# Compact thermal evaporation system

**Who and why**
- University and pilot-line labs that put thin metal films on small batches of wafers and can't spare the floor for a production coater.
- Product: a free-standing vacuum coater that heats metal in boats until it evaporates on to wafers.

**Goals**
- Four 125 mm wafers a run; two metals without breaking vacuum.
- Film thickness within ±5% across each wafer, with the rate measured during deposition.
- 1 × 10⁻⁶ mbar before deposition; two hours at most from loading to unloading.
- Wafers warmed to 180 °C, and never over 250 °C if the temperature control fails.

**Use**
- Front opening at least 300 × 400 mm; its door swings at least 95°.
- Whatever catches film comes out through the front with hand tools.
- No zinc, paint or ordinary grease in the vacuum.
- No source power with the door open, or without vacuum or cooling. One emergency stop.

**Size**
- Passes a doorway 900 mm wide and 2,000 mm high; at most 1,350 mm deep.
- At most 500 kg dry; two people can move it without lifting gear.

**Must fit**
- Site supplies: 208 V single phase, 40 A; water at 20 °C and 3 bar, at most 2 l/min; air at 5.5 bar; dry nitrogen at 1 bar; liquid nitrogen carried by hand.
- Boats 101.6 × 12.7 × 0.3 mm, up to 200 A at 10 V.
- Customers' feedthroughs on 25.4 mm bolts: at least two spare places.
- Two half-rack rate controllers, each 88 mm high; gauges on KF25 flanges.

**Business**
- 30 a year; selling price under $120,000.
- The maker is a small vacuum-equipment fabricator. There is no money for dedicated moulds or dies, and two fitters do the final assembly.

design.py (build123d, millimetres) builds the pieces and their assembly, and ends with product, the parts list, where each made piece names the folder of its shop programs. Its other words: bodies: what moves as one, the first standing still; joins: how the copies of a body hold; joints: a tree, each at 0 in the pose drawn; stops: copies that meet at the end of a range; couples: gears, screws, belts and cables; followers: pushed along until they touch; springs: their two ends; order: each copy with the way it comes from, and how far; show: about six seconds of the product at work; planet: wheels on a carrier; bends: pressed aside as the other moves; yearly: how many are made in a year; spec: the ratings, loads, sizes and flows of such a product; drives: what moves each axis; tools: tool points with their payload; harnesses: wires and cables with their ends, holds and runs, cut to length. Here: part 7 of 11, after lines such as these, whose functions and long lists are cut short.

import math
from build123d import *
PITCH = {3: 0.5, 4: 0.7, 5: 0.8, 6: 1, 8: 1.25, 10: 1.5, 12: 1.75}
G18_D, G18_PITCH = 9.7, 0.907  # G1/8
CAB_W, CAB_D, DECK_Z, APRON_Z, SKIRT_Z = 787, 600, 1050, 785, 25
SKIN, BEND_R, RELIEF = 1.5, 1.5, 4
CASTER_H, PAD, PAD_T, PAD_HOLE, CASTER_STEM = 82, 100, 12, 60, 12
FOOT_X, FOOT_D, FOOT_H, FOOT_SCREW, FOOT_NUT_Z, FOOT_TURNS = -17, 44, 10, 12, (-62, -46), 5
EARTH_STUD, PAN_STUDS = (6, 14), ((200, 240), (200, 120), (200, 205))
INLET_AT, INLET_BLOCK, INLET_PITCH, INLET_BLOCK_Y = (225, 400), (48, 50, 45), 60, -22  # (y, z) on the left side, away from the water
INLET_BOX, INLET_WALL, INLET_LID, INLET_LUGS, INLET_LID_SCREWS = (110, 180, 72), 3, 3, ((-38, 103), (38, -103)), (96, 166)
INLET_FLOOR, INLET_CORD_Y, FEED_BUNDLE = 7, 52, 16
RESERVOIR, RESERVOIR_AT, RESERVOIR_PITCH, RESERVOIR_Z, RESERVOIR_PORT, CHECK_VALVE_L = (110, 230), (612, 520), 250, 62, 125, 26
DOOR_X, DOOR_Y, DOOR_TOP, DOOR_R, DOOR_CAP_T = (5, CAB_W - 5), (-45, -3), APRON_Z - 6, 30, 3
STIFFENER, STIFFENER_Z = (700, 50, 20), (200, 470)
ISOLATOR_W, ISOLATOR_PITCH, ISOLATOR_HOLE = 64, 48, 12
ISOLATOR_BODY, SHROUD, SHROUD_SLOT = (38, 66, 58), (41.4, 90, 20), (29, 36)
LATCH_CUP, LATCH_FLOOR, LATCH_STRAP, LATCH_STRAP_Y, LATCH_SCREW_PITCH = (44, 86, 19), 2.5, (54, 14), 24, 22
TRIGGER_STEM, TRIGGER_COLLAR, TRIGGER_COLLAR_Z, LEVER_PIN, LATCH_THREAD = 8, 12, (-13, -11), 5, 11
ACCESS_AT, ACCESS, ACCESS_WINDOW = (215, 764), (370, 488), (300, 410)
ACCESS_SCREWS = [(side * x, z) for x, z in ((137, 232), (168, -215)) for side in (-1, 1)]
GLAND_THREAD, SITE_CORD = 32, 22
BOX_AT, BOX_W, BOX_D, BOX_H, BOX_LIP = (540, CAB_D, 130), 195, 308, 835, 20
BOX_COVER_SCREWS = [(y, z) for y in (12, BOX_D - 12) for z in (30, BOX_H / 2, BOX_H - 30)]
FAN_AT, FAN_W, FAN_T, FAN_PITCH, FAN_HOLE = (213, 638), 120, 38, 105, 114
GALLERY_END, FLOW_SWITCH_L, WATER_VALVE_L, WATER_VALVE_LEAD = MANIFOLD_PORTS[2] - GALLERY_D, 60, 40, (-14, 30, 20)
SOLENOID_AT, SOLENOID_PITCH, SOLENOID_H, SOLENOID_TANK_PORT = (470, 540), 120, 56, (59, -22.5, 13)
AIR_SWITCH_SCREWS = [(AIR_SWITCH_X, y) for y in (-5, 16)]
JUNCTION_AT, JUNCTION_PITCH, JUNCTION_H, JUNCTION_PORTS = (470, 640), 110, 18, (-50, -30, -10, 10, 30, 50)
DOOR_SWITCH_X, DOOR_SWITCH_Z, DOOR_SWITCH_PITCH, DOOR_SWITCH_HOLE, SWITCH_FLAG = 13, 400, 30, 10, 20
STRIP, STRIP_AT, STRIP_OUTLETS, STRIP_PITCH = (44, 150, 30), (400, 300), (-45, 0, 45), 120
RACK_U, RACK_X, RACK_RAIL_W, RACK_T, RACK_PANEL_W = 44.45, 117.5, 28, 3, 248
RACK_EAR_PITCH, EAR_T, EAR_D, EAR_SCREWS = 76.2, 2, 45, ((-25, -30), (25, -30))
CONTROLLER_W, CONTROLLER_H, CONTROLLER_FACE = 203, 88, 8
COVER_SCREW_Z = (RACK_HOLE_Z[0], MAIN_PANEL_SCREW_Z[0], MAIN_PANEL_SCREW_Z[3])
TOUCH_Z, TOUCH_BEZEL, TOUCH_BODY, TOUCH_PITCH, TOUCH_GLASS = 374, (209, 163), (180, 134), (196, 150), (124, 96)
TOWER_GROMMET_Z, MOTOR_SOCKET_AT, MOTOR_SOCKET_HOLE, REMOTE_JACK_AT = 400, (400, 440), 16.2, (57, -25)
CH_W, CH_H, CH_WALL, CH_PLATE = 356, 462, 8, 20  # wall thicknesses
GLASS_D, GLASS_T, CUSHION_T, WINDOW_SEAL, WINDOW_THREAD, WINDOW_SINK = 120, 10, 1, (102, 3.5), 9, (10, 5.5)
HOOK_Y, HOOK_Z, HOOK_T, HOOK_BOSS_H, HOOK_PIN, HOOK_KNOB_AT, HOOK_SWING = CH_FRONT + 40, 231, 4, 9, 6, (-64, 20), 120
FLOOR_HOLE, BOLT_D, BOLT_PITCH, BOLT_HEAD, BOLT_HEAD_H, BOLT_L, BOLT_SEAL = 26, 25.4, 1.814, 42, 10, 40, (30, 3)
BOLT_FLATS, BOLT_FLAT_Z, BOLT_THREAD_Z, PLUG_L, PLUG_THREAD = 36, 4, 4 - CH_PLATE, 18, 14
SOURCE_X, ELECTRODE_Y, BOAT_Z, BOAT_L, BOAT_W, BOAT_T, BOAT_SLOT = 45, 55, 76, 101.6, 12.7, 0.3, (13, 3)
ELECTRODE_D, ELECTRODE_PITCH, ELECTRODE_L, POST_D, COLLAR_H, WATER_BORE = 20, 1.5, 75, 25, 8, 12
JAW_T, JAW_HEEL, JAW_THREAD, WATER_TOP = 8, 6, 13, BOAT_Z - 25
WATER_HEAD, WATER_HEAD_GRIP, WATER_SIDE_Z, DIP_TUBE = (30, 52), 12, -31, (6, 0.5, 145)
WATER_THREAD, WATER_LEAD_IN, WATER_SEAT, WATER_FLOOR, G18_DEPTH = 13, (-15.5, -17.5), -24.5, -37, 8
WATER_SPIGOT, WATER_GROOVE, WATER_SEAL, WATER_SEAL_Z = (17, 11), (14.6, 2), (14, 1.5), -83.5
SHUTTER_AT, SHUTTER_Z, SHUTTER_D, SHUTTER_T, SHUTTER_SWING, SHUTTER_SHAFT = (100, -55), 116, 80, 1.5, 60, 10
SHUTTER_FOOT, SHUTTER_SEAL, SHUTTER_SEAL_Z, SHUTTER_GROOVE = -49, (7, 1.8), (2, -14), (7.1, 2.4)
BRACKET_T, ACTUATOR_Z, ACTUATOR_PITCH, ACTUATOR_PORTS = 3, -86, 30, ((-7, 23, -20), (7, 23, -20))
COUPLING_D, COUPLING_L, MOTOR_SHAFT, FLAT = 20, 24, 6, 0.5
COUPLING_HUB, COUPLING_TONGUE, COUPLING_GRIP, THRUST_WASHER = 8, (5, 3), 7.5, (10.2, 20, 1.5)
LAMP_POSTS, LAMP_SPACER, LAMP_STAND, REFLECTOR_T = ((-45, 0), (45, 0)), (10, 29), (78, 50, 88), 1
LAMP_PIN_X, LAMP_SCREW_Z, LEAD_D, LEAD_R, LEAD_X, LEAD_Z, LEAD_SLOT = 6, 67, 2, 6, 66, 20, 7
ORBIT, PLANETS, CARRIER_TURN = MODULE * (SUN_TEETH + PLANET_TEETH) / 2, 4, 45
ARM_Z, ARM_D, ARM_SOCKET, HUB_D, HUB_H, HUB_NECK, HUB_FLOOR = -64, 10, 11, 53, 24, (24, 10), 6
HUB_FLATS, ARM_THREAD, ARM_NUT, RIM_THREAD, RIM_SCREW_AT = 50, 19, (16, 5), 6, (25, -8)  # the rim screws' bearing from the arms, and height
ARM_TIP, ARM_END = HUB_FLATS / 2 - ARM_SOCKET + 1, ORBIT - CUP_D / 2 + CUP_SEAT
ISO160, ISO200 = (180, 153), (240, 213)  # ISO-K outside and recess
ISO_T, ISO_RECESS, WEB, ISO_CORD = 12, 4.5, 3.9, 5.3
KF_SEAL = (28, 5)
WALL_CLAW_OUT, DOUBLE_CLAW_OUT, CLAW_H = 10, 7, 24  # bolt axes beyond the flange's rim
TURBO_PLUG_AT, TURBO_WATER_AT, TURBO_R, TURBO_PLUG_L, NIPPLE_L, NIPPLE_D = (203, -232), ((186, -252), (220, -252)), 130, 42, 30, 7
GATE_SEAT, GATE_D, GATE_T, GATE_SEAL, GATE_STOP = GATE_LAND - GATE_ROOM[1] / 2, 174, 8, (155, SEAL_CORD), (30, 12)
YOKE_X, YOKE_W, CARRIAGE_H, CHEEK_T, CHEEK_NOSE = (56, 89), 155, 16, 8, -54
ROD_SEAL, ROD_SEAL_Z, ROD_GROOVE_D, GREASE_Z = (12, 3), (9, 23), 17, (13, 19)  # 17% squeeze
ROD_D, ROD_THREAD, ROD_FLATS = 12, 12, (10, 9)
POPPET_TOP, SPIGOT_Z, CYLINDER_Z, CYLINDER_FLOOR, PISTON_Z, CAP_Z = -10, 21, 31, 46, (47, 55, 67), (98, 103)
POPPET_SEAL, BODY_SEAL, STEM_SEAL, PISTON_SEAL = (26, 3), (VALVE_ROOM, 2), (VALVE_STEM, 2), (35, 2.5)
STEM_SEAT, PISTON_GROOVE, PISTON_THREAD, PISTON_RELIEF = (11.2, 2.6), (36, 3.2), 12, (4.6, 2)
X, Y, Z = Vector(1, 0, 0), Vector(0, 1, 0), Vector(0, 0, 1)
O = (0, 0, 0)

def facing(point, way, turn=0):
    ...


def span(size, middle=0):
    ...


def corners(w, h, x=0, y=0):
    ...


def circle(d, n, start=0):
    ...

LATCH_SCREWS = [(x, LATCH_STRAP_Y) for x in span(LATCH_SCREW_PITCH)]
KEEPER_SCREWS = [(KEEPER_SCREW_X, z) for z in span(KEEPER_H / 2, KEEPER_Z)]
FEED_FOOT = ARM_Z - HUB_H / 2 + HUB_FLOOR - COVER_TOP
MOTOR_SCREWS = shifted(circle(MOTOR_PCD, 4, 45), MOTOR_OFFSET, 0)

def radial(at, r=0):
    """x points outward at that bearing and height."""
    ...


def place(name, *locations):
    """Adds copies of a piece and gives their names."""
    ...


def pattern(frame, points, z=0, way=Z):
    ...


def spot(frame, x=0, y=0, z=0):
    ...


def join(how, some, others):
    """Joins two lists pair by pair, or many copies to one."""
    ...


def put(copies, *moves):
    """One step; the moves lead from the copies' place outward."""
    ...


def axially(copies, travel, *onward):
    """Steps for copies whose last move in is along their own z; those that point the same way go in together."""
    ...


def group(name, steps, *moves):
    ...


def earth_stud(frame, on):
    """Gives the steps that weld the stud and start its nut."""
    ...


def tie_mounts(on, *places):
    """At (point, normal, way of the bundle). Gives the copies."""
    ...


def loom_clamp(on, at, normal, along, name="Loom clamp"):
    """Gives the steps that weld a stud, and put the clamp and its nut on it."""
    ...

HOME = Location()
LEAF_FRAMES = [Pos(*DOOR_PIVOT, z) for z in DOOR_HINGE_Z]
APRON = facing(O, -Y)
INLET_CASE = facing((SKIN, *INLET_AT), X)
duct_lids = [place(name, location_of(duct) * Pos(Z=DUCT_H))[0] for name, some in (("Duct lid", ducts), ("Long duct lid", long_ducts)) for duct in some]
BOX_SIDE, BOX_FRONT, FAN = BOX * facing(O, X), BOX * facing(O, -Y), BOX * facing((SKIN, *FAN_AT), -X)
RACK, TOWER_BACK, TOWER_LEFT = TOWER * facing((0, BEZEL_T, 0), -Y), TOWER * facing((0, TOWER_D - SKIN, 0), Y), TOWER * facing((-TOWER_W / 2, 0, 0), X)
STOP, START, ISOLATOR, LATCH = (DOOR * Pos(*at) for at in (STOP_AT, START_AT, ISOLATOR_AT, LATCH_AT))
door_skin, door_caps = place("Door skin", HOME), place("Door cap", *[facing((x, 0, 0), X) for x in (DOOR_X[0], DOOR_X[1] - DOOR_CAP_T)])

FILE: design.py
stiffeners = place("Door stiffener", *[facing((CAB_W / 2, DOOR_Y[0] + SKIN, z), Y) for z in STIFFENER_Z])
door_leaves, switch_flag = place("Door leaf", *LEAF_FRAMES), place("Switch flag", facing((DOOR_X[1] - DOOR_CAP_T - SWITCH_FLAG / 2, DOOR_Y[1], DOOR_SWITCH_Z), -Y))
stop_guard, stop_switch, stop_button = place("Stop guard", STOP), place("Stop switch", STOP * Pos(Z=2)), place("Stop button", STOP * Pos(Z=2))
start_switch, start_button = place("Start switch", START), place("Start button", START)
contact_blocks = place("Contact block", STOP * Pos(Z=-SKIN)) + place("Lit contact block", START * Pos(Z=-SKIN))
isolator_front, isolator_knob = place("Isolator plate", ISOLATOR) + place("Isolator legend", ISOLATOR), place("Isolator knob", ISOLATOR)
isolator_body = place("Isolator body", ISOLATOR * Pos(Z=-SKIN))
isolator_screws = place("Button screw M4x10", *pattern(ISOLATOR, corners(ISOLATOR_PITCH, ISOLATOR_PITCH), -SKIN - 3, -Z))
shroud, shroud_screw = place("Isolator shroud", ISOLATOR * Pos(Z=-SKIN)), place("Button screw M4x6", ISOLATOR * facing((0, 0, -2 * SKIN - ISOLATOR_BODY[2]), -Z))
latch_housing, latch_lever, latch_button, latch_strap = (place(f"Latch {part}", LATCH) for part in ("housing", "lever", "button", "strap"))
latch_screws = place("Button screw M4x10", *pattern(LATCH, LATCH_SCREWS, -LATCH_CUP[2] - SKIN, -Z))
latch_keeper, keeper_screws = place("Latch keeper", HOME), place("Button screw M5x8", *pattern(APRON, KEEPER_SCREWS))
join("weld", door_caps + stiffeners, door_skin)  # caps TIG and ground, stiffeners spot welded
join("weld", door_leaves, door_caps[:1])
join("weld", switch_flag, door_caps[1:])
door_ties = tie_mounts(door_skin, ((562, DOOR_Y[0] + SKIN, 610), Y, Z))
door_clamps = loom_clamp(door_skin, (110, DOOR_Y[0] + SKIN, 390), Y, Z) + loom_clamp(door_skin, (300, DOOR_Y[0] + SKIN, 530), Y, X)
door_earth = earth_stud(facing((430, DOOR_Y[0] + SKIN, 620), Y), door_skin)
cabinet_door_body = (door_skin + door_caps + stiffeners + door_leaves + switch_flag + stop_guard + stop_switch + start_switch + contact_blocks + isolator_front + isolator_body
                     + isolator_screws + shroud + shroud_screw + latch_housing + latch_strap + latch_screws + door_ties + [copy for step in door_earth + door_clamps for copy in step["put"]])
INLET_TOP = INLET_CASE * Pos(Z=INLET_BOX[2])
lid_steps = [*axially(place("Inlet lid", INLET_TOP), 10, Y * -320), *axially(place("Button screw M4x10", *pattern(INLET_TOP, corners(*INLET_LID_SCREWS), INLET_LID)), 12, Y * -320),
             put(duct_lids[:4], Y * -200), put(duct_lids[4:], Y * -200)]
door_steps = [*lid_steps, put(latch_keeper, Y * 5, X * -60, Y * -60), *axially(keeper_screws, 12), *group("cabinet door", [
    put(door_skin), *door_earth, *door_clamps, put(door_caps[:1], X * -10), put(door_caps[1:], X * 10), put(stiffeners, Y * 50), put(door_leaves, X * -10), put(switch_flag, Y * 10),
    *axially(door_ties, 50), put(stop_guard, Y * -10),
    put(stop_switch + stop_button, Y * -70), put(start_switch + start_button, Y * -30), put(contact_blocks, Y * 50), put(isolator_front + isolator_knob, Y * -30),
    put(isolator_body, Y * 50), put(isolator_screws, Y * 12), put(latch_housing + latch_lever + latch_button, Y * -21, Z * -40, Y * -40),
    put(latch_strap, Y * 50), put(latch_screws, Y * 30)], Z * 26, Y * -8, X * -20, Y * -100),
    *[put(copies, Y * 42, X * -500, Y * 620) for copies in (shroud, shroud_screw)]]

# ---- Covers ----
ACCESS_FRAME, BOX_COVER = facing((ACCESS_AT[0], CAB_D, ACCESS_AT[1]), Y), BOX_SIDE * Pos(Z=BOX_W - SKIN)
tower_cover, tower_grommet = place("Tower cover", TOWER_BACK), place("Grommet", TOWER_BACK * Pos(0, TOWER_GROMMET_Z, SKIN))
join("snap", tower_grommet, tower_cover)
cover_steps = [
    put(tower_cover, Y * 30), *axially(tower_grommet, 12), *axially(place("Button screw M5x8", *pattern(TOWER_BACK, [(s * RACK_X, z) for s in (-1, 1) for z in COVER_SCREW_Z], SKIN)), 10),
    put(place("Box cover", BOX_COVER), X * 60), *axially(place("Button screw M5x8", *pattern(BOX_COVER, BOX_COVER_SCREWS, SKIN)), 10),
    put(place("Access panel", ACCESS_FRAME), Y * 20, X * -420), *axially(place("Panel washer", *pattern(ACCESS_FRAME, ACCESS_SCREWS, SKIN)), 10),
    *axially(place("Rack screw", *pattern(ACCESS_FRAME, ACCESS_SCREWS, SKIN + 2)), 12)]

# ======== Materials, finishes and bought units ========
S235, DC01, SS304, SS304L, SS316L, SS430 = "mild steel S235", "steel DC01", "stainless steel 304", "stainless steel 304L", "stainless steel 316L", "stainless steel 430"
AL5052, AL6061, BRASS, BRONZE, OFHC, FKM = "aluminium 5052-H32", "aluminium 6061-T6", "brass C360", "bronze CuAl10", "copper OFHC", "rubber FKM"
GREY, STEEL, BLASTED, RUBBER = "#d9d4c7 paint", "stainless steel", "#cdc8bd bead-blasted stainless steel", "black rubber"
BLACK, RED, TAN, DIN_GREY, DUCT_GREY = "black plastic", "#e02a22 plastic", "#b9a483 plastic", "#d5d7d6 plastic", "#8b9095 plastic"

CASTER = "levelling caster 50 wheel, 250 kg, stem M12"
E_STOP = "emergency stop button 22 mm, latching, 40 mushroom"
START_KEY = "lit push button 22 mm, spring return, 24 V"
HANDLE = "isolator switch handle 64 x 64 with detents, lockable"
FLUSH_LATCH = "flush lever latch 51 x 115, over centre, with push-button release and adjustable grip"
TRANSFORMER = "source transformer 208 V to 10 V 200 A, 2 kVA"
COOLING_FAN = "fan 120 x 38 with brushless motor, 24 V 6 W"
TOUCH_SCREEN = "touch panel 6 inch 24 V 10 W"
HEAT_CONTROL = "temperature controller 1/16 DIN 24 V 3 W"
UPPER_RATE = "deposition rate controller, half rack 2U, graphic display, 208 V 40 W"
LOWER_RATE = "deposition rate controller, half rack 2U, segment display, 208 V 40 W"
TURBO_DRIVE = "turbopump frequency drive 208 V 500 W"
HAND_REMOTE = "hand remote for source power, with magnet, coiled cord and plug"
ACTUATOR = "pneumatic vane rotary actuator size 20, stops set to 60 degrees, 0.6 N m"
SENSOR = "water-cooled quartz crystal sensor 6 MHz on 1 inch bolt"
FERROFLUID = "ferrofluid rotary feedthrough, 12 shaft on two ball bearings, pilot 24"
GEARMOTOR = "DC gear motor 24 V 20 W, 218:1, 20 rpm, 2 N m"
GATE_CYLINDER = "air cylinder 63 x 180, double acting, front flange, throttled ports, spring end lock with the rod out, polished stainless rod 12, PFPE grease, with two reed switches 24 V"
TURBOPUMP = "turbomolecular pump ISO-K200 900 l/s with its motor, 36000 rpm"
AIR_SET = "air filter regulator 0 to 8 bar with gauge, bulkhead M14"
KF_CLAMP = "KF25 hinged clamp with wing nut"
LAMP_HOLDER = "ceramic socket R7s, slotted, with spring contact and crimp barrel"
OLDHAM = "Oldham coupling 20 x 24, bores 10 and 6, 3 N m, for 1.2 offset and 3 degrees"
VALVE_BANK = "five 5/2 solenoid valves 24 V 1 W and a pressure switch, opening under 4.5 bar, on a manifold"
DRY_BEARING = "ball bearing 608 (8 x 22 x 7), clearance C4, for vacuum to 300 C, dry film of tungsten disulphide, no grease"
VANE_PUMP = "two-stage rotary vane pump 20 m3/h, 208 V 550 W"


def made(material, finish, **more):
    return {"material": material, "finish": finish, **more}


def bought(name, finish, grams, material=None, **more):
    return {"bought": name, "finish": finish, "grams": grams, **({"material": material} if material else {}), **more}


def standard(name, **more):
    return {"bought": name, **more}


def stainless(name):
    return standard(name, material=SS304, finish=STEEL)


def o_ring(bore, cord):
    return standard(f"ORING {bore}x{cord}", material=FKM)


def male(d, pitch, a, b, frame=HOME):
    return {"male": True, "d": d, "pitch": pitch, "from": spot(frame, z=a), "to": spot(frame, z=b)}


def female(d, pitch, a, b, frame=HOME):
    return {**male(d, pitch, a, b, frame), "male": False}


def tapped(d, points, a, b, frame=HOME):
    return [female(d, PITCH[d], a, b, frame * Pos(x, y)) for x, y in points]


def hub_thread(bore):
    return tapped(4, [(0, (COUPLING_L - COUPLING_HUB) / 2)], COUPLING_D / 2, bore / 2, facing(O, X))


BOLT_THREAD = [male(BOLT_D, BOLT_PITCH, BOLT_THREAD_Z, -BOLT_L)]  # baseplate bolt 25.4, 1-14 UNS
EAR_THREADS = [t for s in (-1, 1) for t in tapped(4, EAR_SCREWS, s * CONTROLLER_W / 2, s * (CONTROLLER_W / 2 - 8), facing(O, X))]
WATER_HEAD_THREADS = [female(ELECTRODE_D, ELECTRODE_PITCH, 0, -WATER_THREAD), female(G18_D, G18_PITCH, -WATER_HEAD[1], G18_DEPTH - WATER_HEAD[1]),
                      female(G18_D, G18_PITCH, 0, G18_DEPTH, facing((0, WATER_HEAD[0] / 2, WATER_SIDE_Z), -Y))]

PIECES = {
    # Cabinet
    "Post": made(S235, GREY),
    "Long rail": made(S235, GREY),
    "Cross rail": made(S235, GREY),
    "Upright": made(S235, GREY),
    "Caster pad": made(S235, GREY),
    "Outrigger": made(S235, GREY),
    "Floor pan": made(S235, GREY),
    "Chamber plate": made(S235, GREY),
    "Left side": made(DC01, GREY),
    "Right side": made(DC01, GREY),
    "Deck": made(DC01, GREY),
    "Rear panel": made(DC01, GREY),
    "Access panel": made(DC01, GREY),
    "Utility plate": made(DC01, GREY),
    "Name plate": made(AL5052, "white paint"),
    "Caster stem": bought(CASTER, "zinc steel", 170, threads=[male(CASTER_STEM, PITCH[CASTER_STEM], 0, PAD_T + 2)]),
    "Caster": bought(CASTER, "aluminium", 260, threads=tapped(FOOT_SCREW, [(FOOT_X, 0)], *FOOT_NUT_Z)),
    "Caster wheel": bought(CASTER, BLACK, 50),
    "Caster foot": bought(CASTER, "blackened steel", 90, threads=[male(FOOT_SCREW, PITCH[FOOT_SCREW], FOOT_H - CASTER_H, FOOT_NUT_Z[1] + 2)]),
    "Grommet": bought("nylon snap bushing for a 60 hole", BLACK, 8, "PA6"),
    "Bumper": standard("FOOT 10x3"),
    "Panel washer": bought("nylon finishing washer M5 x 18", BLACK, 0.5, "PA6"),
    # Cabinet door
    "Door skin": made(DC01, GREY),
    "Door cap": made(DC01, GREY),
    "Door stiffener": made(DC01, GREY),
    "Switch flag": made(DC01, GREY),
    "Fixed leaf": bought("weld-on lift-off hinge 60, pin leaf", GREY, 35, S235),
    "Door leaf": bought("weld-on lift-off hinge 60, socket leaf", GREY, 22, S235),
    "Stop guard": bought("guard ring for a 40 mushroom button", "#f2cf1d plastic", 45, "PA6"),
    "Stop switch": bought(E_STOP, BLACK, 25, threads=[male(22, 1, 0, -20)]),
    "Stop button": bought(E_STOP, RED, 20),
    "Start switch": bought(START_KEY, "#17352a plastic", 15, threads=[male(22, 1, 0, -20)]),
    "Start button": bought(START_KEY, "#0f8f5a plastic", 5),
    "Contact block": bought("contact block 1 NC (1-2) 24 V 6 A, positive opening, with M22 collar", BLACK, 30, threads=[female(22, 1, 0, -20)]),
    "Lit contact block": bought("contact block 1 NO (3-4) 24 V 6 A and LED element 24 V (X1-X2), with M22 collar", BLACK, 38, threads=[female(22, 1, 0, -20)]),
    "Isolator plate": bought(HANDLE, BLACK, 35, threads=tapped(4, corners(ISOLATOR_PITCH, ISOLATOR_PITCH), 0, 7)),
    "Isolator legend": bought(HANDLE, "#f2cf1d plastic", 4),
    "Isolator knob": bought(HANDLE, RED, 30),
    "Isolator body": bought("door-mounted load switch 2 pole 250 V 63 A", DIN_GREY, 160, threads=tapped(4, [(0, 0)], -ISOLATOR_BODY[2], 6 - ISOLATOR_BODY[2])),
    "Isolator shroud": bought("terminal shroud for a 63 A load switch", "#f2cf1d plastic", 22, "PC V0"),
    "Latch housing": bought(FLUSH_LATCH, BLACK, 130, threads=tapped(4, LATCH_SCREWS, -LATCH_CUP[2], LATCH_THREAD - LATCH_CUP[2])),
    "Latch lever": bought(FLUSH_LATCH, BLACK, 95),
    "Latch button": bought(FLUSH_LATCH, BLACK, 12),
    "Latch strap": bought("mounting strap for a flush lever latch 51 x 115", "zinc steel", 14, DC01),
    "Latch keeper": made(SS304, STEEL),
    "Door switch": bought("inductive door interlock switch 24 V", BLACK, 30, threads=tapped(4, [(0, y) for y in span(DOOR_SWITCH_PITCH)], 0, -8)),
    # Source power
    "Transformer core": bought(TRANSFORMER, "blackened steel", 19500),
    "Transformer coil": bought(TRANSFORMER, "#d8c79a plastic", 5000),
    "Transformer lug": bought(TRANSFORMER, "copper", 115),
    "Primary block": bought(TRANSFORMER, BLACK, 30),
    "Current transformer": bought("current transformer 250 A to 0.1 A for bar 30 x 6", BLACK, 120, "PA6"),
    "Cable lug": bought("tubular cable lug 120 mm2 M10", "copper", 70, "copper"),
    "Angled lug": bought("tubular cable lug 120 mm2 M10, 90 degrees", "copper", 75, "copper"),
    "Power box": made(DC01, GREY),
    "Box end": made(DC01, GREY),
    "Box plate": made(DC01, GREY),
    "Box cover": made(DC01, GREY),
    "Fan frame": bought(COOLING_FAN, BLACK, 170, threads=tapped(4, corners(FAN_PITCH, FAN_PITCH), 0, -FAN_T)),
    "Fan impeller": bought(COOLING_FAN, BLACK, 90),
    "Fan guard": bought("wire fan guard 120", "chrome", 40),
    "Thyristor unit": bought("thyristor pair 600 V 50 A on heat sink", "aluminium", 900),
    "Firing board": made("FR4", "green plastic"),
    # Switchgear and services
    "Control plate": made("galvanised steel DX51D", "zinc steel"),
    "Interlock board": made("FR4", "green plastic"),
    "DIN rail": bought("top-hat rail 35 x 7.5, 400 long", "zinc steel", 140, DC01),
    "Short DIN rail": bought("top-hat rail 35 x 7.5, 150 long", "zinc steel", 52, DC01),
    "Wire duct": bought("slotted wiring duct 40 x 60, 400 long", DUCT_GREY, 80, "PVC"),
    "Long duct": bought("slotted wiring duct 40 x 60, 600 long", DUCT_GREY, 120, "PVC"),
    "Duct lid": bought("lid for wiring duct 40, 400 long", DUCT_GREY, 39, "PVC"),
    "Long duct lid": bought("lid for wiring duct 40, 600 long", DUCT_GREY, 58, "PVC"),
    "Main breaker": bought("circuit breaker 2 pole 240 V C40", DIN_GREY, 240, "PA6"),
    "Branch breaker": bought("circuit breaker 2 pole 240 V D13", DIN_GREY, 230, "PA6"),
    "Control breaker": bought("circuit breaker 2 pole 240 V C8", DIN_GREY, 230, "PA6"),
    "Lamp breaker": bought("residual current circuit breaker with overcurrent trip, 2 pole 240 V C6, 30 mA", DIN_GREY, 240, "PA6"),
    "Pump breaker": bought("motor protective circuit breaker 240 V, 4 to 6.3 A, set to 5 A, temperature compensated", DIN_GREY, 290, "PA6"),
    "Main contactor": bought("contactor 3 pole 50 A, coil 24 V", DIN_GREY, 560, "PA6"),
    "Contactor": bought("contactor 3 pole 18 A, coil 24 V", DIN_GREY, 350, "PA6"),
    "Heater relay": bought("solid state relay 2 pole 240 V 10 A, input 24 V", BLACK, 330, "PA6"),
    "Thermal cut out": bought("thermal cut-out for the rail, type K input, set to 220 C, hand reset, 24 V 2 W, contact 3 A", DIN_GREY, 110, "PA6"),
    "Power supply": bought("rail power supply 208 V to 24 V 6 A", DIN_GREY, 310, "PA6"),
    "Logic controller": bought("programmable controller 24 V 6 W, 12 in, 12 out and RS-485 on a 30-way header", "#3c4146 plastic", 480, "PA6"),
    "Motor driver": bought("DC motor speed controller 24 V 3 A", "#3f8f5c plastic", 130, "PA6"),
    "Mains terminals": bought("12 rail terminals 4 mm2 32 A, six of them for earth", DUCT_GREY, 170, "PA6"),
    "Inlet block": bought("power terminal block 3 pole 16 mm2 76 A", BLACK, 140, "PA6"),
    "Inlet box": bought("terminal box 180 x 110 x 72, IP66, with wall lugs", DIN_GREY, 270, "PC V0", threads=tapped(4, corners(*INLET_LID_SCREWS), INLET_BOX[2], INLET_BOX[2] - 9)
                        + tapped(4, [(x, INLET_BLOCK_Y) for x in span(INLET_PITCH)], INLET_FLOOR, 1)),
    "Inlet lid": bought("gasketed lid for terminal box 180 x 110, IP66", DIN_GREY, 70, "PC V0"),
    "Splash screen": made(SS304, STEEL),
    "Earth stud": bought("weld stud ISO 13918 M6 x 14 with earthing flange", STEEL, 4, SS304, threads=[male(6, PITCH[6], 1, EARTH_STUD[1])]),
    "Water manifold": made(BRASS, "brass"),
    "Flow switch": bought("water flow switch G1/8, 1 l/min, 24 V", "brass", 150, threads=[male(G18_D, G18_PITCH, 0, -7), female(G18_D, G18_PITCH, FLOW_SWITCH_L, FLOW_SWITCH_L - G18_DEPTH)]),
    "Water valve": bought("water solenoid valve G1/8, normally closed, 24 V 4 W", "brass", 170,
                          threads=[male(G18_D, G18_PITCH, 0, -7), female(G18_D, G18_PITCH, WATER_VALVE_L, WATER_VALVE_L - G18_DEPTH)]),
    "Drip tray": made(SS304, STEEL),
    "Tray end": made(SS304, STEEL),
    "Drain outlet": bought("drain outlet M14 with sealing flange and barb for 10 bore hose", "brass", 16, threads=[male(14, 1.5, 0, -14)]),
    "Push fitting": bought("push-in fitting G1/8 for 6 hose", "chrome", 12, threads=[male(G18_D, G18_PITCH, 0, -6)]),
    "Solenoid bank": bought(VALVE_BANK, "aluminium", 620, threads=tapped(5, [(x, 0) for x in span(SOLENOID_PITCH)], 0, 8) + tapped(5, AIR_SWITCH_SCREWS, 22, 14)),
    "Air switch": bought(VALVE_BANK, BLACK, 40),
    "Air reservoir": bought("air reservoir 2 l, 16 bar, G1/8, with foot", STEEL, 1250, SS304, threads=[female(G18_D, G18_PITCH, RESERVOIR_PORT, RESERVOIR_PORT - G18_DEPTH)]),
    "Check valve": bought("plug-in air check valve, stem 6, for 6 hose", BLACK, 8),
    "Junction box": bought("M12 junction box, six ports, 24 V 4 A", BLACK, 110, "PA6", threads=tapped(5, [(x, 0) for x in span(JUNCTION_PITCH)], 0, 8)),
    "Hose barb": bought("crimp hose end G1/8 for 12 x 6 hose", "brass", 20, threads=[male(G18_D, G18_PITCH, 0, -6)]),
    "Bulkhead": bought("bulkhead union M14 for 6 hose", "brass", 50, threads=[male(14, 1.5, 0, -22)]),
    "Air regulator": bought(AIR_SET, "#3c4146 plastic", 280, threads=[male(14, 1.5, 0, -22)]),
    "Regulator dial": bought(AIR_SET, "white plastic", 1.5),
    "Regulator needle": bought(AIR_SET, BLACK, 0.05),
    "Mains gland": bought("cable gland M32 for cord 18 to 25", BLACK, 40, "PA6", threads=[male(GLAND_THREAD, 1.5, 0, -11)]),
    "Feed gland": bought("cable gland M32 with a seal for three wires", BLACK, 42, "PA6", threads=[male(GLAND_THREAD, 1.5, 0, -11)]),  # its three holes are drawn as one
    "Gland nut": bought("gland lock nut M32", BLACK, 6, "PA6", threads=[female(GLAND_THREAD, 1.5, 0, 6)]),
    # Instrument tower
    "Tower left side": made(DC01, GREY),
    "Tower right side": made(DC01, GREY),
    "Tower top": made(DC01, GREY),
    "Tower cover": made(DC01, GREY),
    "Bezel stile": made(S235, GREY),
    "Bezel bar": made(S235, GREY),
    "Rack rail": made(S235, GREY),
    "Instrument panel": made(AL5052, "black paint"),
    "Rack ear": made(AL5052, "black paint"),
    "Remote holder": made(DC01, "#f1eee8 paint"),
    "Touch panel": bought(TOUCH_SCREEN, "#232427 plastic", 850, threads=tapped(4, corners(*TOUCH_PITCH), 0, 4)),
    "Touch glass": bought(TOUCH_SCREEN, "#3b4052 plastic", 30),
    "Heat controller": bought(HEAT_CONTROL, BLACK, 140, "PC"),
    "Meter glass": bought(HEAT_CONTROL, "#45474a plastic", 2),
    "Meter collar": bought("push-on mounting collar 1/16 DIN", BLACK, 8, "PA6"),
    "Upper controller": bought(UPPER_RATE, "#5d86b6 plastic", 2600, threads=EAR_THREADS),
    "Upper keypad": bought(UPPER_RATE, "#c9d3e4 plastic", 30),
    "Upper display": bought(UPPER_RATE, "#202426 plastic", 15),
    "Lower controller": bought(LOWER_RATE, BLACK, 2600, threads=EAR_THREADS),
    "Lower keypad": bought(LOWER_RATE, "#5a5a5c plastic", 30),
    "Lower display": bought(LOWER_RATE, "#2a2d2c plastic", 12),
    "Drive case": bought(TURBO_DRIVE, "#77756c paint", 3700),
    "Drive front": bought(TURBO_DRIVE, "black paint", 220),
    "Gauge readout": bought("convection gauge controller 1/8 DIN 24 V 6 W", BLACK, 600),
    "Hand remote": bought(HAND_REMOTE, BLACK, 60),
    "Remote cord": bought(HAND_REMOTE, RUBBER, 70, "rubber TPU"),
    "Tie mount": bought("self-adhesive cable tie mount 28 x 28", BLACK, 2, "PA6"),
    "Loom clamp": bought("rubber-lined steel P-clip 21 x 15, DIN 3016", "zinc steel", 14),
    "Branch clamp": bought("rubber-lined steel P-clip 10 x 15, DIN 3016", "zinc steel", 10),
    "Tail clamp": bought("rubber-lined steel P-clip 8 x 15, DIN 3016", "zinc steel", 9),
    "Clamp stud": bought("weld stud M6 with flange", STEEL, 4, SS304, threads=[male(6, PITCH[6], 1, EARTH_STUD[1])]),
    "Edge guard": bought("self-gripping edge guard clip for 1.5 sheet, 300 long", BLACK, 15, "PVC"),
    "Outlet strip": bought("outlet strip with three IEC sockets, 250 V 10 A", BLACK, 160, "PC", threads=tapped(4, [(0, y) for y in span(STRIP_PITCH)], 0, 7)),
    "Motor socket": bought("M12 4-pin panel socket, M16 body", "chrome", 20, threads=[male(16, 1.5, 0, -10)]),
    # Chamber
    "Chamber floor": made(SS304L, BLASTED),
    "Chamber roof": made(SS304L, BLASTED),
    "Side wall": made(SS304L, BLASTED),
    "Rear wall": made(SS304L, BLASTED),
    "Door flange": made(SS304L, BLASTED),
    "Base ring": made(SS304L, STEEL),
    "Port tube": made(SS304L, STEEL),
    "Weld flange": made(SS304L, STEEL),
    "KF25 stub": made(SS304L, STEEL),
    "Liner stud": made(SS304L, STEEL),
    "Side liner": made(SS304, STEEL),
    "Rear liner": made(SS304, STEEL),
    "Right low liner": made(SS304, STEEL),
    "Left low liner": made(SS304, STEEL),
    "Door liner": made(SS304, STEEL),
    "Glass clip": made(SS304, STEEL),
    "Guard glass": bought("borosilicate plate 110 x 110 x 3.3", "clear", 89, "borosilicate glass 3.3"),
    "Chamber door": made(SS304L, BLASTED),
    "Door seal": bought("O-ring 520 x 5.33 FKM", RUBBER, 68, FKM),
    "Window seal": o_ring(*WINDOW_SEAL),
    "Window glass": bought("borosilicate sight glass 120 x 10", "clear", 252, "borosilicate glass 3.3"),
    "Window cushion": made("PTFE", "white plastic"),
    "Window ring": made(SS304, STEEL),
    "Hinge lug": made(SS304L, BLASTED),
    "Hinge arm": made(SS304, STEEL),
    "Hinge bracket": made(SS304L, BLASTED),
    "Hinge bush": bought("flanged bronze bush 8 x 12 x 26", "bronze", 14, "sintered bronze"),
    "Hinge pin": bought("headed hinge pin 8 x 58 with ring groove", STEEL, 26, SS304),
    "Pin clip": stainless("DIN6799 6"),
    "Catch pin": stainless("ISO2338 6x20"),
    "Hook stop": stainless("ISO2338 8x14"),

    "Hook boss": made(SS304L, STEEL),
    "Door hook": made(SS304, STEEL, threads=tapped(4, [HOOK_KNOB_AT], HOOK_T, 0)),
    "Hook knob": made(SS304, STEEL, threads=[male(4, 0.7, 0, -HOOK_T)]),
    # Sources, shutters and sensors
    "Electrode": made(OFHC, "copper", threads=[male(ELECTRODE_D, ELECTRODE_PITCH, -CH_PLATE, -ELECTRODE_L), female(6, 1, BOAT_Z, BOAT_Z - JAW_THREAD)]),
    "Insulator": made("PEEK", TAN),
    "Insulator washer": made("PEEK", TAN),
    "Cable flag": made("copper ETP", "copper"),
    "Boat jaw": made(OFHC, "copper"),
    "Boat": bought("tungsten evaporation boat 101.6 x 12.7 x 0.3, 200 A", "steel", 9, "tungsten"),
    "Water head": made(BRASS, "brass", threads=WATER_HEAD_THREADS),
    "Dip tube": made("copper", "copper"),
    "Water seal": o_ring(*WATER_SEAL),
    "Divider": made(SS304, STEEL),
    "Blank plug": made(SS304, STEEL),
    "Plug washer": bought("washer ISO 7094 M10", STEEL, 19, SS304),
    "Feedthrough seal": o_ring(*BOLT_SEAL),
    "Feedthrough nut": bought("jam nut 1-14 UNS", STEEL, 38, SS304, threads=[female(BOLT_D, BOLT_PITCH, 0, 8)]),
    "Shutter gland": made(BRONZE, "bronze", threads=BOLT_THREAD),
    "Shutter shaft": made(SS304, STEEL),
    "Shaft seal": o_ring(*SHUTTER_SEAL),
    "Shutter blade": made(SS304, STEEL),
    "Actuator bracket": made(SS304, STEEL),
    "Actuator case": bought(ACTUATOR, "aluminium", 110, threads=tapped(4, [(x, 0) for x in span(ACTUATOR_PITCH)], 0, -7) + [female(5, PITCH[5], 0, -5, facing(at, Y)) for at in ACTUATOR_PORTS]),
    "Actuator vane": bought(ACTUATOR, "steel", 18),
    "Driven hub": bought(OLDHAM, "aluminium", 5, AL6061, threads=hub_thread(SHUTTER_SHAFT)),
    "Driving hub": bought(OLDHAM, "aluminium", 7, AL6061, threads=hub_thread(MOTOR_SHAFT)),
    "Coupling disc": bought(OLDHAM, BLACK, 3, "acetal (POM)"),
    "Thrust washer": bought("plain bearing thrust washer 10 x 20 x 1.5", DIN_GREY, 0.5, "acetal (POM)"),
    "Air throttle": bought("one-way flow control valve M5 for 6 hose, meter-out, set to 0.5 s a stroke", "chrome", 9, threads=[male(5, PITCH[5], 0, -4)]),
    "Crystal head": bought(SENSOR, STEEL, 420, threads=BOLT_THREAD),
    "Crystal": bought(SENSOR, "gold", 0.1),
    "Pipe union": bought("reducing union, compression 3/16 inch to push-in 6 hose", STEEL, 12, SS304),
    "Oscillator": bought("oscillator for a 6 MHz quartz crystal sensor, 5 V 0.2 W", "aluminium", 60),
    "Lamp": bought("quartz infrared lamp R7s 118, 208 V 500 W", "clear", 10, "quartz glass"),
    "Lamp socket": bought(LAMP_HOLDER, "white plastic", 18, "steatite", threads=tapped(3, [(0, LAMP_SCREW_Z)], LAMP_STAND[0], LAMP_STAND[0] - 6, facing(O, X))),
    "Socket contact": bought(LAMP_HOLDER, STEEL, 1, "stainless spring steel 301", flexible=True),
    "Socket hood": made(SS304, STEEL),
    "Nickel lead": made("nickel alloy 200", STEEL),
    "Lead beads": bought("string of steatite fish-spine beads 5.5 x 2.2", "white plastic", 5, "steatite"),
    "Pin cap": bought("steatite terminal cap, two pole, 500 V", "white plastic", 9, "steatite"),
    "Reflector": made(SS304, STEEL),
    "Heat shield": made(SS304, STEEL),
    "Shield spacer": made(SS304, STEEL),
    "Power feedthrough": bought("feedthrough with two pins 500 V 15 A, M12 power socket and a duplex type K thermocouple, on 1 inch bolt", STEEL, 290, threads=BOLT_THREAD),
    # Roof drive and planetary
    "Roof cover": made(SS304L, STEEL),
    "Feedthrough housing": bought(FERROFLUID, STEEL, 600),
    "Feedthrough shaft": bought(FERROFLUID, STEEL, 160, threads=tapped(5, [(0, 0)], FEED_FOOT, FEED_FOOT + 11)),
    "Motor stand": made(AL6061, "#8c8d84 anodised aluminium"),
    "Motor plate": made(AL6061, "#8c8d84 anodised aluminium"),
    "Cable clip": bought("nylon P-clip for a 5 cable, M4", BLACK, 1, "PA6"),
    "Gearmotor": bought(GEARMOTOR, "#c79f5c paint", 450, threads=tapped(4, MOTOR_SCREWS, 0, 7)),
    "Motor shaft": bought(GEARMOTOR, "steel", 15),
    "Sun sleeve": made(AL6061, "aluminium"),
    "Roof shield": made(SS304, STEEL),
    "Sun gear": made(SS304, STEEL),
    "Carrier hub": made(SS304, STEEL, threads=[female(ARM_D, PITCH[ARM_D], HUB_FLATS / 2, HUB_FLATS / 2 - ARM_SOCKET, facing(O, (*way, 0))) for way in circle(2, PLANETS)]),
    "Carrier arm": made(SS304, STEEL, threads=[male(ARM_D, PITCH[ARM_D], ARM_TIP, ARM_TIP + ARM_THREAD)]),
    "Bearing cup": made(SS430, STEEL),  # cup and spindle grow with heat as the rings of 440C do, so the fits hold at 220 C
    "Bearing outer ring": bought(DRY_BEARING, STEEL, 8, "stainless steel 440C"),
    "Bearing inner ring": bought(DRY_BEARING, STEEL, 4, "stainless steel 440C"),
    "Planet spindle": made(SS430, STEEL),
    "Planet gear": made(BRONZE, "bronze"),
    "Planet": made(AL6061, "aluminium"),
    # Pump stack
    "ISO160 ring": bought("ISO160 centring ring", "aluminium", 30, AL6061),
    "ISO200 ring": bought("ISO200 centring ring", "aluminium", 42, AL6061),
    "ISO200 screen ring": bought("ISO200 centring ring with splinter screen, mesh 0.8", STEEL, 150, SS304),
    "ISO160 outer ring": bought("ISO160 outer ring", "aluminium", 26, AL6061),
    "ISO200 outer ring": bought("ISO200 outer ring", "aluminium", 35, AL6061),
    "ISO160 seal": o_ring(ISO160[1] + 2, ISO_CORD),
    "ISO200 seal": o_ring(ISO200[1] + 2, ISO_CORD),
    "Wall claw": bought("ISO-K single claw M10", "aluminium", 28, AL6061),
    "Plain claw jaw": bought("ISO-K double claw M10, plain jaw", "aluminium", 20, AL6061),
    "Tapped claw jaw": bought("ISO-K double claw M10, tapped jaw", "aluminium", 21, AL6061, threads=tapped(10, [(0, 0)], 2, CLAW_H)),
    "Elbow": bought("butt-weld bend 159 x 3, 90 degrees, radius 229", STEEL, 4300, SS304L),
    "Gate": made(SS304L, STEEL),
    "Gate seal": o_ring(*GATE_SEAL),
    "Gate bar": made(SS304L, STEEL),
    "Ramp pin": stainless("ISO2338 6x20"),
    "Gate casing": made(SS304L, STEEL),
    "Gate roof": made(SS304L, STEEL),
    "Gate stop": made("bronze CuSn12", "bronze"),
    "Gate flange": made(SS304L, STEEL),
    "Bonnet flange": made(SS304L, STEEL),
    "Gate bonnet": made(SS304L, STEEL),
    "Rod gland": made(SS304L, STEEL),
    "Rod seal": o_ring(*ROD_SEAL),
    "Bonnet seal": bought("O-ring 142 x 3 FKM", RUBBER, 6, FKM),
    "Carriage cheek": made(BRONZE, "bronze"),
    "Carriage yoke": made(SS304, STEEL),
    "Carriage wheel": made(BRONZE, "bronze"),
    "Wheel pin": stainless("ISO2338 6x14"),
    "Gate spring": made(SS304, STEEL),
    "Gate cylinder": bought(GATE_CYLINDER, "aluminium", 1050),
    "Gate piston": bought(GATE_CYLINDER, STEEL, 330, threads=tapped(5, [(0, 0)], YOKE_X[1], YOKE_X[1] + ROD_THREAD, facing(O, X))),
    "Trap shell": made(SS304L, STEEL),
    "Cold can": made(SS304L, STEEL),
    "Can lid": made(SS304L, STEEL),
    "Fill tube": made(SS304L, STEEL),
    "Boil off tube": made(SS304L, STEEL),
    "Fill neck": made(SS304L, STEEL),
    "Boil off neck": made(SS304L, STEEL),
    "Fill lagging": bought("self-adhesive foam lagging tape 50 x 3, wound on", RUBBER, 22, "foam"),
    "Funnel": bought("stainless funnel 130", STEEL, 230, SS304),
    "Reducer tube": made(SS304L, STEEL),
    "Reducer flange": made(SS304L, STEEL),
    "Turbo case": bought(TURBOPUMP, STEEL, 10500),
    "Turbo base": bought(TURBOPUMP, "aluminium", 8000, threads=[male(24, 1.5, 2, 12, radial(TURBO_PLUG_AT, TURBO_R) * facing(O, X))]),
    "Turbo plug": bought("circular plug of the turbopump cable", "aluminium", 60, threads=[female(24, 1.5, 2, 12)]),
    "Hose cuff": bought("end of the rubber water hose, stretched on a nipple of 7", RUBBER, 2, "rubber EPDM"),
    "Water clip": bought("worm drive hose clip 10 to 16", STEEL, 7, SS304),
    "Turbo rotor": bought(TURBOPUMP, "aluminium", 3000),
    # Roughing line and gauges
    "KF25 ring": bought("KF25 centring ring", STEEL, 8, SS304),
    "KF25 seal": o_ring(*KF_SEAL),
    "KF25 clamp jaw": bought(KF_CLAMP, "aluminium", 28, AL6061),
    "KF25 clamp nut jaw": bought(KF_CLAMP, "aluminium", 37, AL6061),
    "KF25 blank": bought("KF25 blank flange", STEEL, 32, SS304),
    "Valve body": made(SS304L, STEEL),
    "Valve poppet": made(SS304L, STEEL, threads=[male(6, PITCH[6], PISTON_Z[0] + PISTON_RELIEF[1], PISTON_Z[0] + PISTON_THREAD - 2)]),
    "Seal keeper": made(SS304L, STEEL),
    "Valve stub": made(SS304L, STEEL),
    "Valve bonnet": made(SS304L, STEEL),
    "Valve bellows": made(SS316L, STEEL),
    "Valve cylinder": made(AL6061, "aluminium"),
    "Valve piston": made(BRASS, "brass", threads=tapped(6, [(0, 0)], PISTON_Z[0], PISTON_Z[0] + PISTON_THREAD)),
    "Valve spring": made(SS304, STEEL),
    "Valve cap": made(AL6061, "aluminium"),
    "Poppet seal": o_ring(*POPPET_SEAL),
    "Body seal": o_ring(*BODY_SEAL),
    "Stem seal": o_ring(*STEM_SEAL),
    "Piston seal": o_ring(*PISTON_SEAL),
    "Vent valve": bought("KF25 solenoid vent valve 24 V 5 W, with 35 mbar relief", "aluminium", 330),
    "Vacuum switch": bought("KF25 vacuum switch 24 V", STEEL, 170),
    "Ion gauge": bought("KF25 cold cathode gauge 24 V 2 W, with an enable input", "#3c4146 plastic", 680),
    "Convection gauge": bought("KF25 convection gauge", STEEL, 110),
    "Foreline gauge": bought("KF25 miniature convection gauge", STEEL, 80),
    "Riser": made(SS304L, "black paint"),
    "Riser branch": made(SS304L, "black paint"),
    "Gauge spud": made(SS304L, STEEL),
    "Gauge well": made(SS304L, STEEL),
    "Bellows hose": bought("KF25 stainless bellows hose 130", STEEL, 140),
    "Pump hose": bought("rubber vacuum hose 27 x 44", "#b8452c rubber", 90, "rubber NR"),
    "Hose clip": bought("worm drive hose clip 32 to 50", STEEL, 22, SS304),
    "Oil trap": bought("foreline oil trap KF25 to 28 hose, filled with copper wool", "#7d7f80 paint", 1100),
    "Vane pump": bought(VANE_PUMP, "#d8d8d2 paint", 17500),
    "Pump motor": bought(VANE_PUMP, "#26282b paint", 9500),
    "Pump knob": bought(VANE_PUMP, BLACK, 20),
    "Hose nipple": made(SS304, STEEL),
    "Exhaust hose": bought("braided soft TPE hose 19 x 25, to the extraction", "#ddd8c4 rubber", 66, "TPE"),
    "Exhaust clip": bought("worm drive hose clip 20 to 32", STEEL, 16, SS304),
    # Fasteners
    "Button screw M3x6": standard("ISO7380 M3x6"),
    "Button screw M4x6": standard("ISO7380 M4x6"),
    "Button screw M4x10": standard("ISO7380 M4x10"),
    "Button screw M5x8": standard("ISO7380 M5x8"),
    "Button screw M6x10": standard("ISO7380 M6x10"),
    "Rack screw": stainless("ISO7045 M5x10"),
    "Cap screw M4x8": stainless("ISO4762 M4x8"),
    "Cap screw M5x10": stainless("ISO4762 M5x10"),
    "Cap screw M5x16": stainless("ISO4762 M5x16"),
    "Cap screw M5x20": stainless("ISO4762 M5x20"),
    "Cap screw M5x90": stainless("ISO4762 M5x90"),
    "Cap screw M6x20": stainless("ISO4762 M6x20"),
    "Cap screw M8x16": standard("ISO4762 M8x16", finish="blackened steel"),
    "Vented screw M3x5": stainless("ISO4762 M3x5"),  # vented screws are bought drilled through, and named by the plain screw's standard
    "Vented screw M4x6": stainless("ISO7380 M4x6"),
    "Vented screw M4x16": stainless("ISO7380 M4x16"),
    "Vented screw M5x10": stainless("ISO4762 M5x10"),
    "Vented screw M5x16": stainless("ISO4762 M5x16"),
    "Vented screw M5x40": stainless("ISO4762 M5x40"),
    "Vented screw M5x55": stainless("ISO4762 M5x55"),
    "Vented screw M5x70": stainless("ISO4762 M5x70"),
    "Vented screw M6x18": stainless("ISO4762 M6x18"),
    "Sunk screw M4x12": stainless("ISO10642 M4x12"),
    "Sunk screw M4x16": stainless("ISO10642 M4x16"),
    "Set screw M4x5": stainless("ISO4026 M4x5"),
    "Hex bolt M8x16": standard("ISO4017 M8x16"),
    "Hex bolt M8x25": stainless("ISO4017 M8x25"),
    "Hex bolt M10x16": stainless("ISO4017 M10x16"),
    "Hex bolt M10x20": stainless("ISO4017 M10x20"),
    "Hex bolt M10x35": stainless("ISO4017 M10x35"),
    "Hex bolt M10x45": stainless("ISO4017 M10x45"),
    "Nut M6": stainless("ISO4032 M6"),
    "Nut M10": standard("ISO4032 M10", finish="brass"),
    "Thin nut M10": stainless("ISO4035 M10"),
    "Thin nut M14": standard("ISO4035 M14x1.5"),
    "Thin nut M16": standard("ISO4035 M16x1.5"),
    "Thin nut M20": standard("ISO4035 M20x1.5", finish="brass"),
    "Clinch nut M5": standard("CLINCH M5"),
    "Weld nut M8": bought("hexagon weld nut DIN 929 M8", GREY, 6, S235, threads=tapped(8, [(0, 0)], -0.9, 6.5)),
    "Standoff M3x10": standard("STANDOFF M3x10"),
    "Washer M5": stainless("ISO7089 M5"),
    "Wide washer M3": bought("washer ISO 7093 M3", STEEL, 0.4, SS304),
    "Wide washer M5": bought("washer ISO 7093 M5", STEEL, 1.5, SS304),
    "Lock washer M5": bought("wedge lock washer M5", STEEL, 0.5, SS316L),
    "Safety washer M8": bought("serrated conical safety washer M8", STEEL, 0.5, "stainless spring steel 301"),
    "Safety washer M10": bought("serrated conical safety washer M10", STEEL, 0.9, "stainless spring steel 301"),
}
